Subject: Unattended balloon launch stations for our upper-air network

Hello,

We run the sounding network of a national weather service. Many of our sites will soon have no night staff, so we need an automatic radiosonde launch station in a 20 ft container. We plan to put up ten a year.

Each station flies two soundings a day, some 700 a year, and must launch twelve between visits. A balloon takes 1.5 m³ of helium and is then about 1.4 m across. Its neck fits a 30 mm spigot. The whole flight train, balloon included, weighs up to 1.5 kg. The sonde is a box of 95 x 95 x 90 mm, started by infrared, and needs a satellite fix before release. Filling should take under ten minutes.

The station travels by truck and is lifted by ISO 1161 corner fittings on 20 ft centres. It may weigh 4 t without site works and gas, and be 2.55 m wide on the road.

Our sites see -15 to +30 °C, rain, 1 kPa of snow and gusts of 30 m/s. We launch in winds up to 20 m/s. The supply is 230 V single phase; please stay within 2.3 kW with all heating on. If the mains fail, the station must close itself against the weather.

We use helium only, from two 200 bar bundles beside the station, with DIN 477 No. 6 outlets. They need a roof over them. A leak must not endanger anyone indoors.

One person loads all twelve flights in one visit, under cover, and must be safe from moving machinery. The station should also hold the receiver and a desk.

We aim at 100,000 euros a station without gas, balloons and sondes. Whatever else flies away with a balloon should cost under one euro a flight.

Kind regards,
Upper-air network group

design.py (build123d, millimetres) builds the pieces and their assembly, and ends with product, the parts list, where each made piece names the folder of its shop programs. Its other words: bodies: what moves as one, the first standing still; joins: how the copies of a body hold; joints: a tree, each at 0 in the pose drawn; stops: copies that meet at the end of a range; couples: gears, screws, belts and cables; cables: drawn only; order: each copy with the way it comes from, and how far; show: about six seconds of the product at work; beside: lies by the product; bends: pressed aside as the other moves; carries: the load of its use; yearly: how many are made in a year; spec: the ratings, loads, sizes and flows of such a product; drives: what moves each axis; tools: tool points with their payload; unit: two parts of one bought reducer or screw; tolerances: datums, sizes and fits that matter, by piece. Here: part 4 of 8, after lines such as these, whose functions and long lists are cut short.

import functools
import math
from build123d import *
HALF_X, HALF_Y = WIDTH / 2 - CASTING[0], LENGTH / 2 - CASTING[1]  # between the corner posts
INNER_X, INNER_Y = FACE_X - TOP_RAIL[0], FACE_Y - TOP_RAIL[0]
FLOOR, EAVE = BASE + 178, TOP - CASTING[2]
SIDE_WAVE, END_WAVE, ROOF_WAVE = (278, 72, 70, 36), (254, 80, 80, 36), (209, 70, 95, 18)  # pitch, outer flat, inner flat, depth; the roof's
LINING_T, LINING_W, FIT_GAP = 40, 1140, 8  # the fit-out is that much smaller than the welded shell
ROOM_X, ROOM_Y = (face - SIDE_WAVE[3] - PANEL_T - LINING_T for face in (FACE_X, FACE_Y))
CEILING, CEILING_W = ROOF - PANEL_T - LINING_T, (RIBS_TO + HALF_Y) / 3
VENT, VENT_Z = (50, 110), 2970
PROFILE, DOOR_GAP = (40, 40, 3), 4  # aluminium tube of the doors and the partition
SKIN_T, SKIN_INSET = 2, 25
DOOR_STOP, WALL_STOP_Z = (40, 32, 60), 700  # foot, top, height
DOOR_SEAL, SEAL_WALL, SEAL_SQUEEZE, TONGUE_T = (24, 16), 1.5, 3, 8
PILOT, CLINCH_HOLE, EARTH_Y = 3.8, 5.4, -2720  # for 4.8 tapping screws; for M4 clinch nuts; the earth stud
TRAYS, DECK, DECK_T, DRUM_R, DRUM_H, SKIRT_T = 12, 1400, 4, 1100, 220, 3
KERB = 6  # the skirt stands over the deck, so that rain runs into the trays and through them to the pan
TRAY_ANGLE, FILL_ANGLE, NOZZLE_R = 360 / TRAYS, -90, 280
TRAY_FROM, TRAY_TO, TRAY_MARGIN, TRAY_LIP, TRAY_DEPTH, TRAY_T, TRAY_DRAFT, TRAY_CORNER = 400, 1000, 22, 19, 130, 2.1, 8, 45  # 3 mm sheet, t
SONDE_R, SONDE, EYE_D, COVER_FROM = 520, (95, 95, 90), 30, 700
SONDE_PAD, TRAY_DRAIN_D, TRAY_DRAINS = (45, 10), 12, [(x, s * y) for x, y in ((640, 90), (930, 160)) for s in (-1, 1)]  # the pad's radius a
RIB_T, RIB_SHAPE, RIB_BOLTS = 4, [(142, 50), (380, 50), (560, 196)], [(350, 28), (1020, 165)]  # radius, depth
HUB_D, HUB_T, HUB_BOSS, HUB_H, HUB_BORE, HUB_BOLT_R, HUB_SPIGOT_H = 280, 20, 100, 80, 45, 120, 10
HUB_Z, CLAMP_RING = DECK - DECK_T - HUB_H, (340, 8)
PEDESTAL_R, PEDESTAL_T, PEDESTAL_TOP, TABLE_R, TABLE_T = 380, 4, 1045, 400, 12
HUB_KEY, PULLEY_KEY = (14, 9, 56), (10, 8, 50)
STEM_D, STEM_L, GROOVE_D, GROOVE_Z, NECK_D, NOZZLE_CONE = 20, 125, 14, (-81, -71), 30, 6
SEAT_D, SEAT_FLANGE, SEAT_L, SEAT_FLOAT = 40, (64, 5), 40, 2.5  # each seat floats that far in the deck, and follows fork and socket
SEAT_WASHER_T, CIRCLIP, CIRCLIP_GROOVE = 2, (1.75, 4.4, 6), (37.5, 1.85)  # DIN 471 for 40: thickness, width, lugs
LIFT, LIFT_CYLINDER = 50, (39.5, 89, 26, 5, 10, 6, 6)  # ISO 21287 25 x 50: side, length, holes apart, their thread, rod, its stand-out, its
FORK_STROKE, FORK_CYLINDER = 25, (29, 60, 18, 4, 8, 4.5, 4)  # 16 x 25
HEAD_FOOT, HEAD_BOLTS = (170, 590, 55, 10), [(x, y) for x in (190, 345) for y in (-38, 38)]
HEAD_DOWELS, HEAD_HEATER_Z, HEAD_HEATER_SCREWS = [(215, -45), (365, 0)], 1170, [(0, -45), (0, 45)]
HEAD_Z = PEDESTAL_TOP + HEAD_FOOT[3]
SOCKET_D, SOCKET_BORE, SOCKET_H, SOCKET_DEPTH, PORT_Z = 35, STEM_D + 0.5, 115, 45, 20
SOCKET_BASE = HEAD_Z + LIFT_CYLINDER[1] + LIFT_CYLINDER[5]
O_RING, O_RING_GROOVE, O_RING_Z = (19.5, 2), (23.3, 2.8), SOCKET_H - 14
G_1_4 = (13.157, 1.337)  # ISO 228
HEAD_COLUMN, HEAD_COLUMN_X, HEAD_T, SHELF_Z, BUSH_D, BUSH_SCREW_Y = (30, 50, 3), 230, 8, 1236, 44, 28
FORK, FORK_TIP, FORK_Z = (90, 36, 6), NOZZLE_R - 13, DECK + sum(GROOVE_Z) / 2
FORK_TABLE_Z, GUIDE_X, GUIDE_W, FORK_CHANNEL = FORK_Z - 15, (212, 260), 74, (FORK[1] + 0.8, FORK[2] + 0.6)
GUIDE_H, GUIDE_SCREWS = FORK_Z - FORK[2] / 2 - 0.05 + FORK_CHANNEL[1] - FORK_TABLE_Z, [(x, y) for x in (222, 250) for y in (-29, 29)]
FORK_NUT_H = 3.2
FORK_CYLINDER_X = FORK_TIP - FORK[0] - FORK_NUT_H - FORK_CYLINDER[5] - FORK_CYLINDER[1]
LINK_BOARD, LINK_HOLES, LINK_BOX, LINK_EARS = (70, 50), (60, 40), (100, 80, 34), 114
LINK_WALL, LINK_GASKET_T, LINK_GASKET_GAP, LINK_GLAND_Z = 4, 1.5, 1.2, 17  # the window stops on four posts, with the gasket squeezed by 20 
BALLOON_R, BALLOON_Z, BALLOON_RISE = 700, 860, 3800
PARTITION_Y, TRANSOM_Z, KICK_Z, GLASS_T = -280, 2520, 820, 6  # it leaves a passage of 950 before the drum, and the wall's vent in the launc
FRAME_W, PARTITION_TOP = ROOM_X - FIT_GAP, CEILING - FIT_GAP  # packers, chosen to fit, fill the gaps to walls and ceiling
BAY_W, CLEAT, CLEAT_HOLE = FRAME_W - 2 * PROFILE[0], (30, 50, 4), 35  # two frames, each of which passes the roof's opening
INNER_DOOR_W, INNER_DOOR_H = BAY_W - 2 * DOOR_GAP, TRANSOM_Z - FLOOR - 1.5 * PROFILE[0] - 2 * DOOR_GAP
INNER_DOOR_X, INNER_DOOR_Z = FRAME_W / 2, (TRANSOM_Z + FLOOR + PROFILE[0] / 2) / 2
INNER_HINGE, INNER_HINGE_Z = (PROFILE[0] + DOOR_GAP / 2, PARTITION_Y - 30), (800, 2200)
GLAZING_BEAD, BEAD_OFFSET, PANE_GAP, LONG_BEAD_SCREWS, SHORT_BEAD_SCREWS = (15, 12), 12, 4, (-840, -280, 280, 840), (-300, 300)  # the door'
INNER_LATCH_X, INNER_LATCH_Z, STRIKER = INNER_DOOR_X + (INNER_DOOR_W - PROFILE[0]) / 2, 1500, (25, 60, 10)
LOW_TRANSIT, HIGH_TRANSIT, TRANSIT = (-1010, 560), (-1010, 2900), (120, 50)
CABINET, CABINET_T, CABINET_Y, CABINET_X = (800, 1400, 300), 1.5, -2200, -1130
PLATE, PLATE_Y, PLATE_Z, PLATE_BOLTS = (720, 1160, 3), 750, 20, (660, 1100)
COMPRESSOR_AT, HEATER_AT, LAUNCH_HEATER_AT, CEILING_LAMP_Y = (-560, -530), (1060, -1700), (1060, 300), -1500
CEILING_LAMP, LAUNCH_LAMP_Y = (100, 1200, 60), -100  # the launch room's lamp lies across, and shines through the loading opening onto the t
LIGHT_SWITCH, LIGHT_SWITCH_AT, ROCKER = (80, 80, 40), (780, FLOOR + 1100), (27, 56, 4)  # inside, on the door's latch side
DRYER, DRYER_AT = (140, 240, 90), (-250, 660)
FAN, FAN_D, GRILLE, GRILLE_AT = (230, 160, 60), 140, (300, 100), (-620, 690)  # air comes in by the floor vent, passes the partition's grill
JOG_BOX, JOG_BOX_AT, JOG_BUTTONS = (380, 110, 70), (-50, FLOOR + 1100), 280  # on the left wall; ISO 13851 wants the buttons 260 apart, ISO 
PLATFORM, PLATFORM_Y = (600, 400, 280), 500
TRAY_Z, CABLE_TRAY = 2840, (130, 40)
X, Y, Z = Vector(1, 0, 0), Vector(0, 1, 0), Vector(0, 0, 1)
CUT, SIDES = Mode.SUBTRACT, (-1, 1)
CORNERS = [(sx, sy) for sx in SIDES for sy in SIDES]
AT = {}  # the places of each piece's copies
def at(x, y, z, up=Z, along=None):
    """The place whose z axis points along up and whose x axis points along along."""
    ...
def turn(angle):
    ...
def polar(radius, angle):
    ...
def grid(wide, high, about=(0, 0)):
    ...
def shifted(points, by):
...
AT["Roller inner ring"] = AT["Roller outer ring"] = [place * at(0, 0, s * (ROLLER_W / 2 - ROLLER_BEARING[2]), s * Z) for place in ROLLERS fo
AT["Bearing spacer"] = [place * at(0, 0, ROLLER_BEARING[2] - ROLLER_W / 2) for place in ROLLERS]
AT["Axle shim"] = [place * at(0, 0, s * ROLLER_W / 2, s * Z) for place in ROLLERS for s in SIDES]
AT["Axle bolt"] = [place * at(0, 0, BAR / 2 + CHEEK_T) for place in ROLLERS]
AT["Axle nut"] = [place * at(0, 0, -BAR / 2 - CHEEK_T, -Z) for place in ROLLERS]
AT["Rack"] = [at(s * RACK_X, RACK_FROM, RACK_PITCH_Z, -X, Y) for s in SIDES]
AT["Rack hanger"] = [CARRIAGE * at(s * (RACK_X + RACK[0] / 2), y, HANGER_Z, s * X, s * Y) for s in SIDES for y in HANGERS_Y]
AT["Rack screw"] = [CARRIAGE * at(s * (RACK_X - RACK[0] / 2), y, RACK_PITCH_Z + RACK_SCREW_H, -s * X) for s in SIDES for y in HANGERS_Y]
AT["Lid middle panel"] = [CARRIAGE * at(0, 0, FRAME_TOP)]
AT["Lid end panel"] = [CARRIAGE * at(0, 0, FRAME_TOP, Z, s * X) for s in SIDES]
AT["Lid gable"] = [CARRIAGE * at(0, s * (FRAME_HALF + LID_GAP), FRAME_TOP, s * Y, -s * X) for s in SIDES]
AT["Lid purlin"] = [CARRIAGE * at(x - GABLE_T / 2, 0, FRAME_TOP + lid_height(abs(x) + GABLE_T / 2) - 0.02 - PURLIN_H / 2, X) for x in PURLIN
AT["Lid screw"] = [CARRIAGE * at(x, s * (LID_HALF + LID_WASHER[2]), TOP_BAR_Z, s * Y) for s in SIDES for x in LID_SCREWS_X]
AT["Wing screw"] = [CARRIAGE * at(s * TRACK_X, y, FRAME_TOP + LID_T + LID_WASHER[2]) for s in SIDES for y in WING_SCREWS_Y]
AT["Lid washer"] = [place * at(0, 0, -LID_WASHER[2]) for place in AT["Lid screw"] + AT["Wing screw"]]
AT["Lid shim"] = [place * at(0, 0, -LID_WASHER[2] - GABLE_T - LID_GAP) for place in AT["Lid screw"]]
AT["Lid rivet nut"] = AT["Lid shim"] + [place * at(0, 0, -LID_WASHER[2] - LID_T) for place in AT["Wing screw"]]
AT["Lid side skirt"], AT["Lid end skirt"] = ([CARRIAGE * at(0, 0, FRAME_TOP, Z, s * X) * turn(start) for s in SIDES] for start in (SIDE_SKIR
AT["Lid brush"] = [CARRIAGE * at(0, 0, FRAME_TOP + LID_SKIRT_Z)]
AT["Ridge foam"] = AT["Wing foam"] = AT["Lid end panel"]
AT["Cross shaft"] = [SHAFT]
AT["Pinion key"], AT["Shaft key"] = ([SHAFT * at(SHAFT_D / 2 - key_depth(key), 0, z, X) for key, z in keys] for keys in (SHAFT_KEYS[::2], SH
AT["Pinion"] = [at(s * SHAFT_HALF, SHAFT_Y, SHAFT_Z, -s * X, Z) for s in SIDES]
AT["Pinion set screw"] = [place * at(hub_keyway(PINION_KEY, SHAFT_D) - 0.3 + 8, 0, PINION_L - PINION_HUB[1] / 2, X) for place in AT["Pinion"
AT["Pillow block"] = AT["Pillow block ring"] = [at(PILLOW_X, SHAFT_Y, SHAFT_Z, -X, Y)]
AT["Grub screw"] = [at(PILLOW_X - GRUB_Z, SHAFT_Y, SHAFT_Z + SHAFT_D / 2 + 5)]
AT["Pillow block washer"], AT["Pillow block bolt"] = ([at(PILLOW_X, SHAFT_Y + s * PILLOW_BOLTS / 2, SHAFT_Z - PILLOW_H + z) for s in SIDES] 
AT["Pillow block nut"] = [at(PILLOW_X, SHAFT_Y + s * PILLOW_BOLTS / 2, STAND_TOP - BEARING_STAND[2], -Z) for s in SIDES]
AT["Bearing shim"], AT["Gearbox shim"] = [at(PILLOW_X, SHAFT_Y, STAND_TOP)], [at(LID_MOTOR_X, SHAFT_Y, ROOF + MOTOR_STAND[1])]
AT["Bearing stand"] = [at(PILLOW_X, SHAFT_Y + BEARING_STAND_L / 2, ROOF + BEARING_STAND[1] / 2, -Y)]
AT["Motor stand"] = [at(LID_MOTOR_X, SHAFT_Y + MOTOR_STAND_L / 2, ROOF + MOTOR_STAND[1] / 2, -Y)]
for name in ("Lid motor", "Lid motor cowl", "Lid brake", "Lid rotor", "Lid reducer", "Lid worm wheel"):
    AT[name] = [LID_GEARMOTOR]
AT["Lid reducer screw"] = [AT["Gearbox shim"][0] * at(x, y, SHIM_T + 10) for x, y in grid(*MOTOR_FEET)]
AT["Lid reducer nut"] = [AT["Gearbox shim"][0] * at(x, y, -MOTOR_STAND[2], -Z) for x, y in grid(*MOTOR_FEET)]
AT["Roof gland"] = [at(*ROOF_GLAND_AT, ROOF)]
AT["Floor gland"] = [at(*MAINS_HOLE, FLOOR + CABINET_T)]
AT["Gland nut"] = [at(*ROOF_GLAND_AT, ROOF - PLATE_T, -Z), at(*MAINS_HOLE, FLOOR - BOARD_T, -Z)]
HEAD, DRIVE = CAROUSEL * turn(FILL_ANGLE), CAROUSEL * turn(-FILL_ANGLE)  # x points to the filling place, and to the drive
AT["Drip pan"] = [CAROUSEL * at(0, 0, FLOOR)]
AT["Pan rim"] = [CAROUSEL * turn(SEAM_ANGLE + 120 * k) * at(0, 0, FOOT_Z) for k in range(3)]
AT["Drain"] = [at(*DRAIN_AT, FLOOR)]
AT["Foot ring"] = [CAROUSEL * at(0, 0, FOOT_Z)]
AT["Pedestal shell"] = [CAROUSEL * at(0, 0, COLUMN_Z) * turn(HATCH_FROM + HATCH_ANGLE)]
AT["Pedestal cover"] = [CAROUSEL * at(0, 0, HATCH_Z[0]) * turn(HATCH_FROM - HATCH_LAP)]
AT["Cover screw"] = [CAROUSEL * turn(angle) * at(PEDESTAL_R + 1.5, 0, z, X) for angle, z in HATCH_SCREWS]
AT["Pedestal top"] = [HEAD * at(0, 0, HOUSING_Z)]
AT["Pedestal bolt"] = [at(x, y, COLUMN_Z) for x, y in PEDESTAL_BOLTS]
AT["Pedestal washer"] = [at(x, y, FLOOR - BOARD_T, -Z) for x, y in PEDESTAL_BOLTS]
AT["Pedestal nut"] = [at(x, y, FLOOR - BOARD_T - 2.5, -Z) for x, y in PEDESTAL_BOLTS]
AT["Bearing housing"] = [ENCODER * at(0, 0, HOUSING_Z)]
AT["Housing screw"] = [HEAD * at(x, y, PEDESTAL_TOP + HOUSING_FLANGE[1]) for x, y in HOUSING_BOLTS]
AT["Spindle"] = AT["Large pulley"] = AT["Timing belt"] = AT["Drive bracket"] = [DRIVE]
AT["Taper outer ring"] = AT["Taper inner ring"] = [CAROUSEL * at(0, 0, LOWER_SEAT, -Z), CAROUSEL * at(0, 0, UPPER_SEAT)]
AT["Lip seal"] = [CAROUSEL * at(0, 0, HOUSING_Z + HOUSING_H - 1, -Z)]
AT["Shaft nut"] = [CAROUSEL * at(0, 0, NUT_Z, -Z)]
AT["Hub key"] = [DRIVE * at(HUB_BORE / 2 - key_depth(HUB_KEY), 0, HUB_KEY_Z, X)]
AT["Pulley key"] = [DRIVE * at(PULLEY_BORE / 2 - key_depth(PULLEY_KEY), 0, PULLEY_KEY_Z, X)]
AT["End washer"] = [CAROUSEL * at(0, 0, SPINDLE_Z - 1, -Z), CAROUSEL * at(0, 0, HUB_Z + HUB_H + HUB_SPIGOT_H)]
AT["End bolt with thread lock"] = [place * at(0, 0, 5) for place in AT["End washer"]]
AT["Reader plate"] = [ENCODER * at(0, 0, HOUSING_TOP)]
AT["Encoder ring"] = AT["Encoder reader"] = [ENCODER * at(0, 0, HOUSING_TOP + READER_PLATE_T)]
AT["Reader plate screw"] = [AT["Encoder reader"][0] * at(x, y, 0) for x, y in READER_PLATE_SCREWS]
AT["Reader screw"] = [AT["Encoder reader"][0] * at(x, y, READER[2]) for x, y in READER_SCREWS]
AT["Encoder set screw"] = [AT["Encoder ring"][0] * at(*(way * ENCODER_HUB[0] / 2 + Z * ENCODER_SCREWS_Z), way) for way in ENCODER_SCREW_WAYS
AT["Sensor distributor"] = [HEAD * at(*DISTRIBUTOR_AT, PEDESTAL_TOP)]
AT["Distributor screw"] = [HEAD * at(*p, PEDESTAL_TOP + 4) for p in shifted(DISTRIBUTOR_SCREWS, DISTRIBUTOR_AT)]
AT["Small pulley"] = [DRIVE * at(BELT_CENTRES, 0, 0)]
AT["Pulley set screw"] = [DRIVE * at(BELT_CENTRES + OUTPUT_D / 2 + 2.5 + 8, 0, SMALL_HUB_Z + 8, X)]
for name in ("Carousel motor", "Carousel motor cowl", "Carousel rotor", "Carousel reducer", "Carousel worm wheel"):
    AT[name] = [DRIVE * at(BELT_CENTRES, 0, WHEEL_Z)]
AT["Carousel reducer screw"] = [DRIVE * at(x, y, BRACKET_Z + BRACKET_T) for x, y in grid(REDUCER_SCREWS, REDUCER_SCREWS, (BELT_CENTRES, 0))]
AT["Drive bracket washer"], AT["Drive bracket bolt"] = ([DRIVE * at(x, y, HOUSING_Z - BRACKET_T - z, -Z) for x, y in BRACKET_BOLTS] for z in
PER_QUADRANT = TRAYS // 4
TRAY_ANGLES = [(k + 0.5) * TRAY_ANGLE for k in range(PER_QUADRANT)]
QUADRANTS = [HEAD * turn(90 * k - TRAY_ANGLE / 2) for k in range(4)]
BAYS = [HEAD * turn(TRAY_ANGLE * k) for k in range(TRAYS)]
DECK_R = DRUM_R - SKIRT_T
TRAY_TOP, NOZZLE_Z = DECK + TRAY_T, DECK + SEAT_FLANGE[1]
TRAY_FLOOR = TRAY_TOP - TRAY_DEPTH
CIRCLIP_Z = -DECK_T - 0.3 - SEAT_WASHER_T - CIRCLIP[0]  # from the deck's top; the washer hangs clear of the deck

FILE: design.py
def wedge(grow, radius):
    """A tray's pocket at its rim, grown all round."""
    half = lambda x: x * tan(TRAY_ANGLE / 2) - (TRAY_MARGIN - grow) / math.cos(math.radians(TRAY_ANGLE / 2))
    near, far = TRAY_FROM - grow, TRAY_TO + grow
    return polygon([(near, -half(near)), (far, -half(far)), (far, half(far)), (near, half(near))], radius)


def hub_profile():
    """Its spigot centres the quadrants and the clamp ring."""
    bore, boss, rim, under, top = HUB_BORE / 2, HUB_BOSS / 2, HUB_D / 2, HUB_H - HUB_T, HUB_H + HUB_SPIGOT_H
    return [(bore + 0.5, 0), (boss - 1, 0), (boss, 1), (boss, under), (rim, under), (rim, HUB_H - 1), (rim - 1, HUB_H), (boss - 0.15, HUB_H), (boss - 0.15, top - 1), (boss - 1.15, top),
            (bore + 0.5, top), (bore, top - 0.5), (bore, 0.5)]


def make_hub():
    with BuildPart() as hub:
        revolve(Plane.XZ * polygon(hub_profile()), Axis.Z)
        block(0, hub_keyway(HUB_KEY, HUB_BORE), -HUB_KEY[0] / 2, HUB_KEY[0] / 2, 0, HUB_H + HUB_SPIGOT_H, CUT)
        holes(10, HUB_H, [polar(HUB_BOLT_R, TRAY_ANGLE * k) for k in range(TRAYS)])
    return hub.part


def make_clamp_ring():
    """It holds the deck down on the hub, out to beyond the ribs' inner ends."""
    return prism(Circle(CLAMP_RING[0] / 2), CLAMP_RING[1], [(HUB_BOSS, [(0, 0)]), (11, [polar(HUB_BOLT_R, TRAY_ANGLE * k) for k in range(TRAYS)])])


def make_deck_quadrant():
    with BuildPart() as deck:
        revolve(Plane.XZ * rectangle(HUB_BOSS / 2, DECK_R, 0, DECK_T), Axis.Z, 90)
        for angle in TRAY_ANGLES:
            extrude(turn(angle) * wedge(7, TRAY_CORNER + 7), amount=DECK_T, mode=CUT)
        holes(11, DECK_T, [polar(HUB_BOLT_R, angle) for angle in TRAY_ANGLES])
        holes(SEAT_D + 2 * SEAT_FLOAT, DECK_T, [polar(NOZZLE_R, angle) for angle in TRAY_ANGLES])
    return deck.part


def make_deck_rib():
    """x is the radius, y the height from the deck's underside."""
    end = DECK_R - 0.05
    outline = [(RIB_SHAPE[0][0], 0), *[(r, -deep) for r, deep in RIB_SHAPE], (end, -RIB_SHAPE[-1][1]), (end, 0)]
    return prism(Plane.XY.offset(-RIB_T / 2) * polygon(outline), RIB_T, [(9, [(r, -deep, -RIB_T / 2) for r, deep in RIB_BOLTS]), (110, [(r, -100, -RIB_T / 2) for r in (650, 850)])])


def make_drum_skirt():
    return arc_of(DECK_R, DRUM_R, DRUM_H, 90)


def seat_profile():
    """The nozzle's flange lies in its dished top. Its cone lets go of the nozzle at once, and under that a bell mouth leads the nozzle's foot in as it rises."""
    body, flange, over, groove, (wide, _, slope) = SEAT_D / 2, SEAT_FLANGE[0] / 2, SEAT_FLANGE[1], CIRCLIP_GROOVE[0] / 2, NOZZLE_FLANGE
    cone = lambda z: (NECK_D / 2 + 0.4 - (over - z) * tan(NOZZLE_CONE), z)
    low, high = CIRCLIP_Z, CIRCLIP_Z + CIRCLIP_GROOVE[1]
    return [(body - 3, -SEAT_L), (body - 1, -SEAT_L), (body, 1 - SEAT_L), (body, low), (groove, low), (groove, high), (body, high), (body, 0), (flange, 0), (flange, over),
            (NECK_D / 2 + wide, over), (NECK_D / 2 + wide / 4, over - 0.75 * slope), cone(over - 1.5), cone(12 - SEAT_L)]


def make_nozzle_seat():
    return turned(seat_profile())


def make_seat_washer():
    return ring(SEAT_FLANGE[0], SEAT_D + 0.4, SEAT_WASHER_T)


def make_circlip():
    """It thins toward its lugs, which lie at -y."""
    (t, wide, lug), inner = CIRCLIP, CIRCLIP_GROOVE[0] / 2
    with BuildPart() as clip:
        pins(2 * inner + 1.6 * wide, t, [(0, 0.2 * wide)])
        block(-8, 8, -inner - lug + 0.5, 0, 0, t)
        holes(2 * inner, t, [(0, 0)])
        block(-2.8, 2.8, -inner - lug, 0, 0, t, CUT)
        holes(2.5, t, [(s * 5.3, 3.2 - inner - lug) for s in SIDES])
    return clip.part


def tray_mould(grow):
    """The room inside a tray and the air over its lip, grown by a wall; the lip's top is z = 0."""
    inset = TRAY_DEPTH * tan(TRAY_DRAFT)
    with BuildPart() as mould:
        loft([Plane.XY.offset(-grow) * wedge(grow - TRAY_T, TRAY_CORNER + grow - TRAY_T), Plane.XY.offset(-TRAY_DEPTH - grow) * wedge(grow - TRAY_T - inset, TRAY_CORNER + grow - TRAY_T - inset)])
        fillet(mould.edges().group_by(Axis.Z)[0], 12 + grow)
        block(TRAY_FROM - 60, TRAY_TO + 60, -330, 330, -grow, 20)
        lip = mould.faces().filter_by(Plane.XY).sort_by(Axis.Z)[1]
        fillet(lip.inner_wires()[0].edges(), 7 - grow)
        wide, high, floor = SONDE_PAD[0] - grow * tan(22.5), SONDE_PAD[1], -TRAY_DEPTH - grow
        with Locations((SONDE_R, 0, floor)):
            Cone(wide + high, wide, high, align=(Align.CENTER, Align.CENTER, Align.MIN), mode=CUT)
        for z, radius in ((floor, 4 + grow), (floor + high, 7 - grow)):
            fillet([e for e in mould.edges().filter_by(GeomType.CIRCLE) if (e.arc_center - Vector(SONDE_R, 0, z)).length < 0.01], radius)
    return mould.part


def make_tray():
    """The sonde stands dry on a pad and covers the eye that the infrared link looks through; rain leaves by four holes, clear of the filling head."""
    with BuildPart() as tray:
        add(tray_mould(TRAY_T))
        add(tray_mould(0), mode=CUT)
        extrude(wedge(TRAY_LIP, TRAY_CORNER), amount=2 * TRAY_DEPTH, both=True, mode=Mode.INTERSECT)
        holes(EYE_D, 2 * TRAY_DEPTH, [(SONDE_R, 0)], -Z)
        holes(TRAY_DRAIN_D, 2 * TRAY_DEPTH, TRAY_DRAINS, -Z)
    return tray.part


def make_tray_cover():
    """A flap against drying, fixed along the outer edge; the rising balloon lifts it."""
    half = lambda x: x * tan(TRAY_ANGLE / 2) - 8
    return prism(polygon([(COVER_FROM, -half(COVER_FROM)), (TRAY_TO + TRAY_LIP - 2, -half(TRAY_TO)), (TRAY_TO + TRAY_LIP - 2, half(TRAY_TO)), (COVER_FROM, half(COVER_FROM))], TRAY_CORNER), 0.5)


NECK_TOP, NOZZLE_TIP, NOZZLE_FLANGE, VALVE_Z, VALVE_RIM, DRAFT = 55, -STEM_L - SEAT_FLANGE[1], (4, 1.6, 0.7), -88.5, 3, 0.6  # the flange's width, its rim, and the slope of its faces
WAIST_Z = [z - SEAT_FLANGE[1] for z in GROOVE_Z]
FOOT_TOP = WAIST_Z[0] - 3
BEAD_Z, BARB, VALVE_R = 40, 0.8, 7.6  # a bead keeps the clamped neck on; the valve goes in from the tip, against a shoulder
RETAINER_T, VALVE_SQUEEZE = 0.3, 0.5  # a toothed ring behind it squeezes its rim onto the shoulder, ten times as far as the rim shrinks at -60 C


def nozzle_lines():
    """The outer and the inner line of its section, from the tip up; its flange's rim stands on z = 0. A cone runs down to the fork's waist, so nothing on it can catch under the seat."""
    stem, waist, neck, (low, high), (wide, rim, slope) = STEM_D / 2, GROOVE_D / 2, NECK_D / 2, WAIST_Z, NOZZLE_FLANGE
    drafted = lambda r, z0, z, angle: (r + abs(z - z0) * tan(angle), z)
    outer = [(stem - 1.2, NOZZLE_TIP), drafted(stem + 0.1, FOOT_TOP, NOZZLE_TIP + 4, -DRAFT), (stem + 0.1, FOOT_TOP), (stem - 1.2, low - 0.3), (waist, low), (waist, high),
             (neck, -slope), (neck + wide, 0), (neck + wide, rim), (neck, rim + slope), (neck, BEAD_Z), (neck + BARB, BEAD_Z + 1), (neck + BARB, BEAD_Z + 3), (neck - 0.3, NECK_TOP)]
    inner = [drafted(VALVE_R, VALVE_Z, NOZZLE_TIP, DRAFT), (VALVE_R, VALVE_Z), drafted(waist - 1.8, high, VALVE_Z, DRAFT), (waist - 1.8, high), (neck - 2.1, 0), drafted(neck - 2.1, 0, NECK_TOP, 1)]
    return outer, inner


def make_nozzle():
    """A throw-away of 22 g, which flies with the balloon; it is moulded, as each station uses some 700 a year."""
    outer, inner = nozzle_lines()
    return turned([*outer, *inner[::-1]])


def make_check_valve():
    """Its rim lies under z = 0. Its lips are drawn open."""
    return turned([(4, -VALVE_RIM), (VALVE_R + 0.05, -VALVE_RIM), (VALVE_R + 0.05, 0), (5, 0), (5, 6), (4, 12), (3.2, 12), (4, 6)])


def make_valve_retainer():
    """Under z = 0. Its six teeth bite into the nozzle's bore, and are drawn flat, at their fitted size."""
    with BuildPart() as retainer:
        with BuildSketch():
            Circle(VALVE_R + (VALVE_RIM - VALVE_SQUEEZE) * tan(DRAFT) + 0.04)
            Circle(4.5, mode=CUT)
            with PolarLocations(VALVE_R, 6):
                Rectangle(2, 2, mode=CUT)
        extrude(amount=-RETAINER_T)
    return retainer.part


def make_folded_balloon():
    """About its nozzle: the neck, and the envelope in a zigzag in the tray, drawn solid."""
    low, near, far = TRAY_FLOOR - NOZZLE_Z + 10.05, 690 - NOZZLE_R, TRAY_TO - 60 - NOZZLE_R
    zigzag = [(near, low), (far, low), (far, low + 26), (near, low + 26), (near, low + 52), (far, low + 52), (far, low + 78), (near, low + 78)]
    with BuildPart() as balloon:
        extrude(Plane.XZ * folded(zigzag, 20, 2), amount=100, both=True)
        extrude(Plane.XZ * folded([(0, 70), (near - 110, 70), (near - 30, low + 78), (near + 10, low + 78)], 8, 15), amount=14, both=True)
        pins(NECK_D + 4, 62, [(0, 0, 15)])
        holes(NECK_D, 45, [(0, 0, 15)])
    return balloon.part


def make_filled_balloon():
    """1.5 m3; the skin is drawn 2 thick."""
    with BuildPart() as balloon:
        with BuildSketch(Plane.XZ):
            with BuildLine():
                for grow in (0, 2):
                    x, z = polar(BALLOON_R - 2 + grow, -52)
                    Polyline((NECK_D / 2 + grow, 15), (NECK_D / 2 + grow, 90 - grow), (x, BALLOON_Z + z))
                    RadiusArc((x, BALLOON_Z + z), (polar(BALLOON_R - 2 + grow, 0)[0], BALLOON_Z), 2 - grow - BALLOON_R)
                    RadiusArc((BALLOON_R - 2 + grow, BALLOON_Z), (0, BALLOON_Z + BALLOON_R - 2 + grow), 2 - grow - BALLOON_R)
                Line((NECK_D / 2, 15), (NECK_D / 2 + 2, 15))
                Line((0, BALLOON_Z + BALLOON_R - 2), (0, BALLOON_Z + BALLOON_R))
            make_face()
        revolve(axis=Axis.Z)
    return balloon.part


def make_radiosonde():
    with BuildPart() as sonde:
        extrude(rectangle(-SONDE[0] / 2, SONDE[0] / 2, -SONDE[1] / 2, SONDE[1] / 2, 10), amount=SONDE[2])
        block(SONDE[0] / 2 - 5, SONDE[0] / 2 + 60, -7, 7, SONDE[2] - 8, SONDE[2] - 6)  # sensor boom
        pins(24, 14, [(0, 30, SONDE[2])])  # unwinder
    return sonde.part


AT["Hub"] = [DRIVE * at(0, 0, HUB_Z)]
AT["Deck quadrant"] = [place * at(0, 0, DECK - DECK_T) for place in QUADRANTS]
AT["Deck rib"] = [place * turn(TRAY_ANGLE * k) * at(0, RIB_T / 2 * ((k == 0) - (k == PER_QUADRANT)), DECK - DECK_T, -Y) for place in QUADRANTS for k in range(PER_QUADRANT + 1)]
AT["Drum skirt"] = [place * at(0, 0, DECK + KERB - DRUM_H) for place in QUADRANTS]
AT["Nozzle seat"] = [place * at(NOZZLE_R, 0, DECK) for place in BAYS]
AT["Seat circlip"], AT["Seat washer"] = ([place * at(0, 0, z) for place in AT["Nozzle seat"]] for z in (CIRCLIP_Z, CIRCLIP_Z + CIRCLIP[0]))
AT["Clamp ring"] = [HEAD * at(0, 0, DECK)]
AT["Deck bolt with thread lock"] = [place * at(HUB_BOLT_R, 0, DECK + CLAMP_RING[1]) for place in BAYS]
AT["Rib bolt"], AT["Rib nut"] = ([place * at(r, s * RIB_T, DECK - DECK_T - deep, s * Y) for place in QUADRANTS for r, deep in RIB_BOLTS] for s in SIDES)
AT["Tray"] = [place * at(0, 0, TRAY_TOP) for place in BAYS]
AT["Tray cover"] = AT["Tray"]
AT["Nozzle"] = [place * at(NOZZLE_R, 0, NOZZLE_Z) for place in BAYS]
AT["Check valve"] = [place * at(0, 0, VALVE_Z) for place in AT["Nozzle"]]
AT["Valve retainer"] = [place * at(0, 0, VALVE_SQUEEZE - VALVE_RIM) for place in AT["Check valve"]]
AT["Neck collar"] = [place * at(0, 0, 28) for place in AT["Nozzle"]]
AT["Filled balloon"], AT["Folded balloon"] = AT["Nozzle"][:1], AT["Nozzle"][1:]
AT["Radiosonde"] = [place * at(SONDE_R, 0, TRAY_FLOOR + SONDE_PAD[1]) for place in BAYS]


# ================================================================ Filling head and infrared link

LUG_X = FORK_CYLINDER_X - HEAD_T

LINK_FLOOR, LINK_BOSS, WINDOW_SCREWS = 3, 9, grid(LINK_BOX[0] - 20, LINK_BOX[1] - 20)


def make_head_foot():
    x0, x1, half, t = HEAD_FOOT
    drilled = [(9, HEAD_BOLTS), (6, HEAD_DOWELS), (5.5, grid(LIFT_CYLINDER[2], LIFT_CYLINDER[2], (NOZZLE_R, 0))), (4, [(SONDE_R + s * LINK_EARS / 2, 0) for s in SIDES])]
    return prism(rectangle(x0, x1, -half, half, 10), t, drilled)


def make_head_column():
    screws = [(-HEAD_COLUMN[0] / 2, 0, HEAD_HEATER_Z - HEAD_Z + z) for _, z in HEAD_HEATER_SCREWS]
    return box_tube(HEAD_COLUMN, FORK_TABLE_Z - HEAD_T - HEAD_Z, drilled=[(5, HEAD_COLUMN[2], screws, X)])


def make_dowel():  # ISO 2338, 6 x 20
    return turned([(0, 0), (2.4, 0), (3, 0.6), (3, 19.4), (2.4, 20), (0, 20)])


def make_head_shelf():
    outline = rectangle(HEAD_COLUMN_X + HEAD_COLUMN[0] / 2, NOZZLE_R + 36, -GUIDE_W / 2, GUIDE_W / 2, 4)
    return prism(outline, HEAD_T, [(BUSH_D + 0.6, [(NOZZLE_R, 0)]), (4, [(NOZZLE_R, s * BUSH_SCREW_Y) for s in SIDES])])


def make_fork_table():
    return prism(rectangle(LUG_X - 10, GUIDE_X[1], -GUIDE_W / 2, GUIDE_W / 2, 4), HEAD_T, [(5, GUIDE_SCREWS)])


def make_cylinder_lug():
    return prism(rectangle(-20, 20, FORK_TABLE_Z - FORK_Z, 18), HEAD_T, [(4.5, grid(FORK_CYLINDER[2], FORK_CYLINDER[2]))])


def make_air_cylinder(sizes):
    """The rear face lies on z = 0, the ports face -y, a sensor groove runs along +y."""
    side, long, apart, thread, rod, _, _ = sizes
    with BuildPart() as body:
        extrude(rectangle(-side / 2, side / 2, -side / 2, side / 2, side / 10), amount=long)
        block(-2.5, 2.5, side / 2 - 4.5, side / 2, 0, long, CUT)
        holes(thread, 2 * thread, grid(apart, apart))
        holes(5, 4.5, [(0, -side / 2, z) for z in (6, long - 6)], Y)
        holes(rod + 0.1, long - 12, [(0, 0, long)], -Z)
    return body.part


def make_piston_rod(sizes):
    _, long, _, _, rod, out, thread = sizes
    with BuildPart() as piston:
        pins(rod, long + out - 12, [(0, 0, 12)])
        holes(thread, 2 * thread + 2, [(0, 0, long + out)], -Z)
    return piston.part


def make_cylinder_switch():
    with BuildPart() as switch:
        block(-2.5, 2.5, -4.5, 0, -11, 11)
    return switch.part


def make_push_in_fitting(thread, long, body, tube):
    """Its thread points to -z."""
    return turned([(0.3 * thread, -long), (thread / 2, -long), (thread / 2, 0), (body / 2, 0), (body / 2, 1.4 * body), (tube / 2, 1.4 * body), (tube / 2, 3), (0.3 * thread, 3)])


def socket_profile():
    outside, bore, floor, groove = SOCKET_D / 2, SOCKET_BORE / 2, SOCKET_H - SOCKET_DEPTH, O_RING_GROOVE[0] / 2
    low, high = (O_RING_Z + s * O_RING_GROOVE[1] / 2 for s in SIDES)
    return [(0, 0), (outside - 1, 0), (outside, 1), (outside, SOCKET_H - 0.5), (outside - 0.5, SOCKET_H), (outside - 1.5, SOCKET_H), (bore, SOCKET_H - 10),
            (bore, high), (groove, high), (groove, low), (bore, low), (bore, floor), (7, floor), (7, PORT_Z), (0, PORT_Z - 4.2)]


GAS_PORT_Z = PORT_Z + 4


def make_gas_socket():
    with BuildPart() as socket:
        revolve(Plane.XZ * polygon(socket_profile()), Axis.Z)
        holes(6, 8, [(0, 0)])
        holes(G_1_4[0], SOCKET_D, [(0, 0, GAS_PORT_Z)], Y)
    return socket.part


def make_o_ring():
    with BuildPart() as cord:
        Torus(sum(O_RING) / 2, O_RING[1] / 2)
    return cord.part


def bush_profile():
    """Acetal shrinks onto the socket by 0.15 in hard frost."""
    bore, body = SOCKET_D / 2 + 0.15, BUSH_D / 2
    return [(bore, -HEAD_T + 2), (body, -HEAD_T + 2), (body, 0), (34, 0), (34, 8), (body, 8), (body, 20), (bore + 1, 20), (bore, 19)]


def make_guide_bush():
    with BuildPart() as bush:
        revolve(Plane.XZ * polygon(bush_profile()), Axis.Z)
        holes(4.5, 8, [(0, s * BUSH_SCREW_Y) for s in SIDES])
    return bush.part


def make_release_fork():
    """x is the radius when it is open. The bolt in the piston rod lies in its T-slot."""
    back, half, gap = FORK_TIP - FORK[0], FORK[1] / 2, GROOVE_D / 2 + 0.5
    with BuildPart() as fork:
        with BuildSketch():
            side = [(back, 2.2), (back, half), (FORK_TIP, half), (FORK_TIP, gap + 6), (FORK_TIP - 11, gap), (NOZZLE_R - FORK_STROKE, gap)]
            add(polygon([*side, *[(x, -y) for x, y in side[::-1]]]))
            with Locations((NOZZLE_R - FORK_STROKE, 0)):
                Circle(gap, mode=CUT)
            add(rectangle(back, back + 6, -2.2, 2.2), mode=CUT)
            add(rectangle(back + 6, back + 20, -9, 9, 2), mode=CUT)
        extrude(amount=FORK[2])
    return fork.part


def make_fork_guide():
    with BuildPart() as guide:
        block(*GUIDE_X, -GUIDE_W / 2, GUIDE_W / 2, 0, GUIDE_H)
        block(*GUIDE_X, -FORK_CHANNEL[0] / 2, FORK_CHANNEL[0] / 2, GUIDE_H - FORK_CHANNEL[1], GUIDE_H, CUT)
        holes(5.5, GUIDE_H, GUIDE_SCREWS)
    return guide.part


def make_guide_cover():
    return prism(rectangle(*GUIDE_X, -GUIDE_W / 2, GUIDE_W / 2, 4), 3, [(5.5, GUIDE_SCREWS)])


def link_rim():
    w, d, _ = LINK_BOX
    with BuildSketch() as rim:
        RectangleRounded(w, d, 6)
        RectangleRounded(w - 2 * LINK_WALL, d - 2 * LINK_WALL, 6 - LINK_WALL, mode=CUT)
    return rim.sketch


def make_link_box():
    w, d, h = LINK_BOX
    with BuildPart() as box:
        extrude(rectangle(-w / 2, w / 2, -d / 2, d / 2, 6), amount=LINK_FLOOR)
        extrude(link_rim(), amount=h - LINK_GASKET_GAP)
        for s in SIDES:
            extrude(rectangle(s * (w / 2 - LINK_WALL), s * (LINK_EARS / 2 + 7), -10, 10, 3), amount=4)
        pins(7, LINK_BOSS, grid(*LINK_HOLES))
        holes(2.3, LINK_BOSS, grid(*LINK_HOLES))
        pins(8, h, WINDOW_SCREWS)
        holes(2.3, 10, [(x, y, h) for x, y in WINDOW_SCREWS], -Z)
        holes(4.5, 4, [(s * LINK_EARS / 2, 0) for s in SIDES])
        holes(12.4, LINK_WALL, [(0, d / 2, LINK_GLAND_Z)], -Y)
    return box.part


def make_link_gasket():
    return prism(link_rim(), LINK_GASKET_T)


def make_link_window():
    return plate(*LINK_BOX[:2], 3, 6, [(3.6, WINDOW_SCREWS)])


def make_link_board():
    return plate(*LINK_BOARD, 1.6, 0, [(3.2, grid(*LINK_HOLES))])


LIFT_AT, FORK_AT = HEAD * at(NOZZLE_R, 0, HEAD_Z, Z, -X), HEAD * at(FORK_CYLINDER_X, 0, FORK_Z, X, Z)
LINK = HEAD * at(SONDE_R, 0, HEAD_Z)
AT["Head foot"] = [HEAD * at(0, 0, PEDESTAL_TOP)]
AT["Head bolt"] = [HEAD * at(x, y, HEAD_Z) for x, y in HEAD_BOLTS]
AT["Head dowel"] = [HEAD * at(x, y, PEDESTAL_TOP - 10) for x, y in HEAD_DOWELS]
AT["Head heater"] = [HEAD * at(HEAD_COLUMN_X - HEAD_COLUMN[0] / 2, 0, HEAD_HEATER_Z, -X)]
AT["Head heater screw"] = [AT["Head heater"][0] * at(x, y, 4) for x, y in HEAD_HEATER_SCREWS]
AT["Head column"] = [HEAD * at(HEAD_COLUMN_X, 0, HEAD_Z)]
AT["Head shelf"] = [HEAD * at(0, 0, SHELF_Z)]
AT["Fork table"] = [HEAD * at(0, 0, FORK_TABLE_Z - HEAD_T)]
AT["Cylinder lug"] = [HEAD * at(LUG_X, 0, FORK_Z, X)]
AT["Coupling cylinder"] = AT["Coupling rod"] = [LIFT_AT]
AT["Release cylinder"] = AT["Release rod"] = [FORK_AT]
AT["Coupling cylinder screw"] = [LIFT_AT * at(x, y, -HEAD_FOOT[3], -Z) for x, y in grid(LIFT_CYLINDER[2], LIFT_CYLINDER[2])]
AT["Release cylinder screw"] = [FORK_AT * at(x, y, -HEAD_T, -Z) for x, y in grid(FORK_CYLINDER[2], FORK_CYLINDER[2])]
CYLINDERS = ((LIFT_AT, LIFT_CYLINDER), (FORK_AT, FORK_CYLINDER))
AT["Cylinder switch"] = [place * at(0, sizes[0] / 2, z) for place, sizes in CYLINDERS for z in (15, sizes[1] - 15)]
AT["Air fitting"] = [place * at(0, -sizes[0] / 2, z, -Y) for place, sizes in CYLINDERS for z in (6, sizes[1] - 6)]
AT["Gas socket"] = [HEAD * at(NOZZLE_R, 0, SOCKET_BASE)]
AT["Socket stud"] = [HEAD * at(NOZZLE_R, 0, SOCKET_BASE + 6)]
AT["Socket O-ring"] = [HEAD * at(NOZZLE_R, 0, SOCKET_BASE + O_RING_Z)]
AT["Gas fitting"] = [HEAD * at(NOZZLE_R, SOCKET_D / 2, SOCKET_BASE + GAS_PORT_Z, Y)]
AT["Guide bush"] = [HEAD * at(NOZZLE_R, 0, SHELF_Z + HEAD_T)]
AT["Bush screw"] = [HEAD * at(NOZZLE_R, s * BUSH_SCREW_Y, SHELF_Z + HEAD_T + 8) for s in SIDES]
AT["Release fork"] = [HEAD * at(0, 0, FORK_Z - FORK[2] / 2)]
AT["Fork bolt"] = [HEAD * at(FORK_TIP - FORK[0] + 6, 0, FORK_Z, X)]
AT["Fork nut"] = [HEAD * at(FORK_TIP - FORK[0] - FORK_NUT_H, 0, FORK_Z, X)]
AT["Fork guide"] = [HEAD * at(0, 0, FORK_TABLE_Z)]
AT["Guide cover"] = [HEAD * at(0, 0, FORK_TABLE_Z + GUIDE_H)]
AT["Guide screw"] = [HEAD * at(x, y, FORK_TABLE_Z + GUIDE_H + 3) for x, y in GUIDE_SCREWS]
AT["Link box"] = [LINK]
AT["Link box screw"] = [LINK * at(s * LINK_EARS / 2, 0, 4) for s in SIDES]
AT["Infrared link board"] = [LINK * at(0, 0, LINK_BOSS)]
AT["Link board screw"] = [LINK * at(x, y, LINK_BOSS + 1.6) for x, y in grid(*LINK_HOLES)]
AT["Link window"] = [LINK * at(0, 0, LINK_BOX[2])]
AT["Link gasket"] = [LINK * at(0, 0, LINK_BOX[2] - (LINK_GASKET_T + LINK_GASKET_GAP) / 2)]
AT["Link gland"], AT["Link gland nut"] = ([LINK * at(0, LINK_BOX[1] / 2 - y, LINK_GLAND_Z, way)] for y, way in ((0, Y), (LINK_WALL, -Y)))
AT["Window screw"] = [LINK * at(x, y, LINK_BOX[2] + 3) for x, y in WINDOW_SCREWS]

# ================================================================ Partition

STUD = PROFILE[0]
PARTITION = at(0, PARTITION_Y, 0, -Y)  # x across, y up, z toward the operator
INNER_DOOR = PARTITION * at(INNER_DOOR_X, INNER_DOOR_Z, 0)
DOOR_SWITCH, DOOR_MAGNET = (88, 25, 14), (88, 18, 14)
SWITCH_DROP = (STUD - DOOR_SWITCH[1]) / 2  # switch and magnet lie flush with the two edges, the door's gap apart
SWITCH_X, SNIFFER_AT, BEEPER_AT, DEVICE_SCREWS = 950, (150, CEILING - 90), (-400, CEILING - 90), [(-25, 0), (25, 0)]
REPEATER_AT, PICK_UP_AT = (-200, 2630), (-550, 2630)  # both see the sonde at the filling place through the loading opening
BEACON, BEACON_AT = (90, 170, 45), (600, 2680)
LIGHT_W, LIGHT_H = INNER_DOOR_W - 2 * STUD, INNER_DOOR_H - 2 * STUD  # the opening in the door's frame


def make_partition_beam():
    """The sill or the head of a frame."""
    return box_tube(PROFILE, FRAME_W)


def make_sill_cleat():
    w, long, t = CLEAT
    return prism(rectangle(-w / 2, w / 2, 0, long, 3), t, [(5.5, [(0, CLEAT_HOLE)])])


def make_partition_stud():
    return box_tube(PROFILE, PARTITION_TOP - FLOOR - 2 * STUD)


def make_partition_rail():
    return box_tube(PROFILE, BAY_W)


def make_door_head_rail():
    return box_tube(PROFILE, BAY_W, drilled=[(PILOT, PROFILE[2], [(-STUD / 2, -SWITCH_DROP, SWITCH_X + x - STUD) for x, _ in DEVICE_SCREWS], X)])


def transit_hole(size):
    return rectangle(-size[0] / 2 - 3, size[0] / 2 + 3, -size[1] / 2 - 3, size[1] / 2 + 3, 13)


def partition_sheet(outline, transits=(), drilled=(), grilles=()):
    with BuildPart() as sheet:
        add(prism(outline, SKIN_T, drilled))
        for transit in transits:
            extrude(Pos(*transit) * transit_hole(TRANSIT), amount=SKIN_T, mode=CUT)
        for grille in grilles:
            extrude(Pos(*grille) * transit_hole(GRILLE), amount=SKIN_T, mode=CUT)
    return sheet.part


def band_outline(side):
    """Its ear shuts the gap over the wall's lining; the sealant round it is left off."""
    ear = INNER_X - FIT_GAP / 2
    return polygon([(side * x, z) for x, z in ((0, TRANSOM_Z), (FRAME_W, TRANSOM_Z), (FRAME_W, EAVE), (ear, EAVE), (ear, PARTITION_TOP), (0, PARTITION_TOP))])


def make_left_partition_band():
    return partition_sheet(band_outline(-1), [HIGH_TRANSIT], [(PILOT, shifted(DEVICE_SCREWS, place)) for place in (BEEPER_AT, REPEATER_AT, PICK_UP_AT)])


def make_right_partition_band():
    return partition_sheet(band_outline(1), drilled=[(PILOT, shifted(DEVICE_SCREWS, place)) for place in (SNIFFER_AT, BEACON_AT)])


def make_kick_panel():
    return partition_sheet(rectangle(-FRAME_W, 0, FLOOR, KICK_Z), [LOW_TRANSIT], [(PILOT, shifted(DEVICE_SCREWS, DRYER_AT))], [GRILLE_AT])


def make_cable_transit(size, wall):
    """A rubber frame in a sheet's opening. Its inner lip, and the seal that shuts it round the cables, are left off."""
    w, h = size[0] / 2, size[1] / 2
    with BuildPart() as frame:
        extrude(transit_hole(size), amount=wall)
        extrude(Plane.XY.offset(wall) * rectangle(-w - 12, w + 12, -h - 12, h + 12, 20), amount=6)
        extrude(rectangle(-w, w, -h, h, 10), amount=10, mode=CUT)
    return frame.part


def make_partition_pane():
    return plate(FRAME_W - STUD, TRANSOM_Z - KICK_Z - 4, GLASS_T)


def bead_pilots(length, screws):
    """In the inner face of a frame bar, for the beads on both sides of the pane."""
    return PILOT, PROFILE[2], [(-STUD / 2, s * BEAD_OFFSET, (length - STUD) / 2 + z) for s in SIDES for z in screws], X


def make_inner_door_stile():
    return frame_bar(INNER_DOOR_H, [bead_pilots(INNER_DOOR_H, LONG_BEAD_SCREWS)])


def make_inner_latch_stile():
    return frame_bar(INNER_DOOR_H, [bead_pilots(INNER_DOOR_H, LONG_BEAD_SCREWS), (16.5, STUD, [(0, STUD / 2, INNER_LATCH_Z - INNER_DOOR_Z + (INNER_DOOR_H - STUD) / 2)], -Y)])


def make_inner_door_rail():
    return frame_bar(INNER_DOOR_W, [bead_pilots(INNER_DOOR_W, SHORT_BEAD_SCREWS)])


def make_inner_door_seal():
    """Its foot is bonded to the partition; the latched door squeezes its hollow bulb by 1.5, with 0.03 N per mm."""
    high = INNER_DOOR_H + 2 * DOOR_GAP
    with BuildPart() as seal:
        add(frame_of(BAY_W + 16, high + 16, 10, 8))
        add(make_bulb_seal(BAY_W - 2, high - 2, 13, 9.5))
    return seal.part


def make_door_pane():
    return plate(LIGHT_W - 2 * PANE_GAP, LIGHT_H - 2 * PANE_GAP, GLASS_T)


def make_glazing_gasket():
    """A channel round the pane's edge, about its middle; it carries the pane on the lower rail."""
    thick = 2 * BEAD_OFFSET - GLAZING_BEAD[1] + 1
    with BuildPart() as gasket:
        add(frame_of(LIGHT_W, LIGHT_H, GLAZING_BEAD[0], thick, -thick / 2))
        Box(LIGHT_W - 2 * PANE_GAP, LIGHT_H - 2 * PANE_GAP, GLASS_T, mode=CUT)
    return gasket.part


def make_glazing_bead(length, screws):
    """Along z; +x is the frame's side."""
    high, wide = GLAZING_BEAD
    with BuildPart() as bead:
        block(-high / 2, high / 2, -wide / 2, wide / 2, 0, length)
        holes(5.5, high, [(-high / 2, 0, length / 2 + z) for z in screws], X)
    return bead.part


LONG_BEAD_L, SHORT_BEAD_L = LIGHT_H - 2, LIGHT_W - 2 * GLAZING_BEAD[0] - 2


def make_packer(length):
    return plate(FIT_GAP, STUD, length)


INNER_TONGUE_Z = -STUD - STRIKER[2] - 0.2  # just behind the striker; z points to the operator, from the door's face


def make_inner_latch_barrel():
    """M16 x 1.5."""
    return turned([(5.05, INNER_TONGUE_Z + 0.1), (8, INNER_TONGUE_Z + 0.1), (8, 0), (11, 0), (11, BARREL_TOP - 2), (9, BARREL_TOP), (5.05, BARREL_TOP)])


def make_inner_handle():
    with BuildPart() as handle:
        latch_spindle(10, INNER_TONGUE_Z, (20, 44), 7, 5)
        extrude(Plane.XY.offset(44) * rectangle(-8, 8, -130, 0, 6), amount=12)
    return handle.part


def make_latch_striker():
    return plate(*STRIKER, 3)


HINGE_STAND_OFF = PARTITION_Y - STUD / 2 - INNER_HINGE[1]


def make_weld_hinge_pin():
    with BuildPart() as half:
        pins(16, 50, [(0, 0)], -Z)
        block(-20, -4, -2, HINGE_STAND_OFF, -50, 0)
        pins(8, 55, [(0, 0)])
        pins(14, 5, [(0, 0, 50.2)])
    return half.part


def make_weld_hinge_eye():
    with BuildPart() as half:
        pins(16, 50, [(0, 0)])
        block(4, 20, -2, HINGE_STAND_OFF, 0, 50)
        holes(8.1, 50, [(0, 0)])
    return half.part


def make_door_stop():
    foot, top, high = DOOR_STOP
    return turned([(2.7, 0), (foot / 2, 0), (foot / 2, high - 4), (top / 2, high), (6, high), (6, 3), (2.7, 3)])


def make_housing(w, h, deep):
    """The outside of a small bought device, on z = 0."""
    with BuildPart() as device:
        extrude(rectangle(-w / 2, w / 2, -h / 2, h / 2, min(w, h) / 10), amount=deep)
        chamfer(device.edges().group_by(Axis.Z)[-1], min(w, h, deep) / 16)
    return device.part


def make_extract_fan():
    """Its housing covers both of the wall's slots; the impeller and the back-draught flap are left off."""
    w, h, deep = FAN
    with BuildPart() as fan:
        add(make_housing(w, h, deep))
        block(12 - w / 2, w / 2 - 12, 12 - h / 2, h / 2 - 12, 0, 15, CUT)
        holes(FAN_D, deep - 3, [(0, 0)])
        with BuildSketch():
            with GridLocations(0, 10, 1, 13):
                Rectangle(FAN_D, 7)
            Circle(FAN_D / 2 - 1, mode=Mode.INTERSECT)
        extrude(amount=deep, mode=CUT)  # finger guard
        pins(55, 38, [(0, 0, deep - 1)], -Z)  # motor
    return fan.part


def make_transfer_grille():
    """Its flap lets air into the launch room only, and is left off."""
    w, h = GRILLE
    with BuildPart() as grille:
        add(make_housing(w + 30, h + 30, 12))
        with GridLocations(0, 14, 1, 7):
            Box(w, 10, 30, mode=CUT)
    return grille.part


def make_alarm_beacon():
    """Over the inner door, on the operator's side: it warns of low oxygen before anyone goes in."""
    with BuildPart() as beacon:
        add(make_wall_box(*BEACON, DEVICE_SCREWS))
        with Locations((0, 45, BEACON[2])):
            add(turned([(0, 0), (30, 0), (30, 30), (22, 42), (0, 46)]))
    return beacon.part


def make_jog_box():
    """With the inner door open, the carousel creeps only while both of its shrouded buttons are held."""
    buttons = [(s * JOG_BUTTONS / 2, 0, JOG_BOX[2]) for s in SIDES]
    with BuildPart() as box:
        add(make_housing(*JOG_BOX))
        pins(76, 18, buttons)
        holes(70, 18, buttons)
        pins(50, 12, buttons)
    return box.part


def make_light_switch():
    """One rocker works both ceiling lamps, the other the lamp over the door."""
    wide, high, proud = ROCKER
    with BuildPart() as switch:
        add(make_housing(*LIGHT_SWITCH))
        with Locations((0, 0, LIGHT_SWITCH[2] + proud / 2)):
            with GridLocations(wide + 2, 0, 2, 1):
                Box(wide, high, proud)
    return switch.part


def make_loading_platform():
    """From it the loading opening's sill is below the hip, and the operator bends in to the nozzle seat."""
    w, deep, high = PLATFORM
    with BuildPart() as platform:
        extrude(Plane.XY.offset(high - 30) * rectangle(-w / 2, w / 2, -deep / 2, deep / 2, 10), amount=30)
        block(8 - w / 2, w / 2 - 8, 8 - deep / 2, deep / 2 - 8, 0, high - 3, CUT)
        for x, y in grid(w - 40, deep - 40):
            block(x - 15, x + 15, y - 15, y + 15, 0, high - 3)
    return platform.part


def make_cable_tray():
    return prism(channel_profile(*CABLE_TRAY, 1), PARTITION_Y - 100 + HALF_Y - 150)

AT["Partition beam"] = [at(x, PARTITION_Y, z, X) for x in (-FRAME_W, 0) for z in (FLOOR + STUD / 2, PARTITION_TOP - STUD / 2)]
AT["Wall packer"] = [at(s * (FRAME_W + FIT_GAP / 2), PARTITION_Y, FLOOR) for s in SIDES]
AT["Ceiling packer"] = [at(x, PARTITION_Y, CEILING - FIT_GAP / 2, X, Z) for x in (-FRAME_W, 0)]
AT["Partition stud"] = [at(x, PARTITION_Y, FLOOR + STUD) for x in PARTITION_POSTS]
AT["Sill cleat"] = [at(x, PARTITION_Y + math.copysign(STUD / 2, x), FLOOR, Z, math.copysign(1, x) * X) for x in PARTITION_POSTS]
AT["Partition bonding stud"] = [PARTITION * at(x, FLOOR + 62, STUD / 2) for x in PARTITION_POSTS[1:3]]
AT["Partition rail"] = [at(STUD - FRAME_W, PARTITION_Y, z, X) for z in (KICK_Z, TRANSOM_Z)]
AT["Door head rail"] = [at(STUD, PARTITION_Y, TRANSOM_Z, X)]
AT["Partition screw"] = [at(x, y, FLOOR + CLEAT[2]) for x, y in PARTITION_SCREWS]
AT["Left partition band"] = AT["Right partition band"] = AT["Kick panel"] = [PARTITION * at(0, 0, -STUD / 2 - SKIN_T)]
AT["Cable transit"] = [PARTITION * at(*p, -STUD / 2 - SKIN_T) for p in (LOW_TRANSIT, HIGH_TRANSIT)]
AT["Partition pane"] = [PARTITION * at(-FRAME_W / 2, (TRANSOM_Z + KICK_Z) / 2, -STUD / 2 - GLASS_T)]
STILES, AT["Inner door rail"] = frame_places(INNER_DOOR, INNER_DOOR_W, INNER_DOOR_H)
AT["Inner door stile"], AT["Inner latch stile"] = STILES[:1], STILES[1:]
AT["Door pane"], AT["Glazing gasket"] = [INNER_DOOR * at(0, 0, -GLASS_T / 2)], [INNER_DOOR]
AT["Long glazing bead"] = [INNER_DOOR * at(s * (LIGHT_W - GLAZING_BEAD[0]) / 2, -LONG_BEAD_L / 2, t * BEAD_OFFSET, Y, s * X) for t, s in CORNERS]
AT["Short glazing bead"] = [INNER_DOOR * at(-SHORT_BEAD_L / 2, s * (LIGHT_H - GLAZING_BEAD[0]) / 2, t * BEAD_OFFSET, X, s * Y) for t, s in CORNERS]
AT["Bead screw"] = [place * at(-GLAZING_BEAD[0] / 2, 0, long / 2 + z, -X) for side in (slice(2), slice(2, 4))
                    for name, long, screws in (("Long glazing bead", LONG_BEAD_L, LONG_BEAD_SCREWS), ("Short glazing bead", SHORT_BEAD_L, SHORT_BEAD_SCREWS)) for place in AT[name][side] for z in screws]
AT["Inner door seal"] = [INNER_DOOR * at(0, 0, -STUD / 2 - 8)]
INNER_LATCH = PARTITION * at(INNER_LATCH_X, INNER_LATCH_Z, STUD / 2)
AT["Inner latch barrel"] = AT["Inner handle"] = [INNER_LATCH]
AT["Inner barrel nut"], AT["Inner tongue"] = [INNER_LATCH * at(0, 0, -STUD, -Z, Y)], [INNER_LATCH * at(0, 0, INNER_TONGUE_Z)]
AT["Inner tongue screw"] = [INNER_LATCH * at(0, 0, INNER_TONGUE_Z - TONGUE_T, -Z)]
AT["Latch striker"] = [PARTITION * at(PARTITION_POSTS[3] + 3, INNER_LATCH_Z, -STUD / 2, -Z)]
AT["Inner hinge pin"] = AT["Inner hinge eye"] = [at(*INNER_HINGE, z) for z in INNER_HINGE_Z]
AT["Door stop"] = [at(*DOOR_STOP_AT, FLOOR)]
AT["Door switch"] = [PARTITION * at(SWITCH_X, TRANSOM_Z - SWITCH_DROP, STUD / 2)]
AT["Door magnet"] = [PARTITION * at(SWITCH_X, INNER_DOOR_Z + (INNER_DOOR_H - DOOR_MAGNET[1]) / 2, STUD / 2)]
AT["Oxygen monitor"], AT["GNSS repeater"], AT["Pick-up antenna"] = ([PARTITION * at(*p, -STUD / 2 - SKIN_T, -Z)] for p in (SNIFFER_AT, REPEATER_AT, PICK_UP_AT))
AT["Air dryer"], AT["Alarm beacon"] = ([PARTITION * at(*p, -STUD / 2)] for p in (DRYER_AT, BEACON_AT))
AT["Transfer grille"] = [PARTITION * at(*GRILLE_AT, -STUD / 2 - SKIN_T, -Z)]
AT["Extract fan"], AT["Jog box"] = ([at(-ROOM_X, y, z, X)] for y, z in ((-SIDE_WAVE[0] / 4, VENT_Z), JOG_BOX_AT))
AT["Loading platform"] = [at(0, PLATFORM_Y, FLOOR)]
AT["Warning beeper"] = [PARTITION * at(*BEEPER_AT, -STUD / 2 - SKIN_T, -Z)]
AT["Device screw"] = [AT[name][0] * at(*p, 4) for name in ("Door switch", "Oxygen monitor", "Warning beeper", "GNSS repeater", "Pick-up antenna", "Air dryer", "Alarm beacon") for p in DEVICE_SCREWS]
AT["Cable tray"] = [at(CABLE_TRAY[0] / 2 - ROOM_X, PARTITION_Y - 100, TRAY_Z, -Y)]
AT["Ceiling lamp"] = [at(0, CEILING_LAMP_Y, CEILING, -Z), at(0, LAUNCH_LAMP_Y, CEILING, -Z, Y)]
AT["Light switch"] = [at(LIGHT_SWITCH_AT[0], -ROOM_Y, LIGHT_SWITCH_AT[1], Y)]


# ================================================================ Control cabinet

CONTROL = at(CABINET_X, CABINET_Y, FLOOR, X)  # x along the wall toward the partition, y up, z into the room
PLATE_FACE = PLATE_Z + PLATE[2]
CABINET_DOOR_SCREWS = grid(CABINET[0] - 20, CABINET[1] - 200, (0, CABINET[1] / 2))
SWITCH_KNOB_D, CABINET_ENTRY = 48, (134, 114)
CABINET_ENTRIES = [at(CABINET[0] / 2 - CABINET_T, 100, 110, X, Z), at(322, CABINET[1] - CABINET_T, 110, Y, Z)]  # the cables leave through the side and the top
CASE_EARTH, DOOR_EARTH = (-208, 120), (-190, 300)  # their earth bolts
DEVICES = {"Main switch": (0, -275, 70, 85, 70), "Surge arrester": (0, -215, 36, 90, 66), "Residual current breaker": (0, -150, 72, 85, 70), "Circuit breakers": (0, -45, 126, 85, 70),
           "Backup breakers": (0, 60, 72, 85, 70), "Power supply": (0, 140, 63, 125, 114), "Contactor pair": (0, 230, 92, 78, 86), "Carousel inverter": (1, -250, 72, 143, 121),
           "Lid inverter": (1, -150, 72, 143, 121), "Logic controller": (1, 30, 180, 100, 75), "Router": (1, 155, 45, 110, 100), "Safety relay": (1, 200, 23, 100, 115),
           "Enabling relay": (1, 240, 23, 100, 115), "Terminal row": (2, 0, 480, 48, 45)}  # rail, place along it, width, height, depth
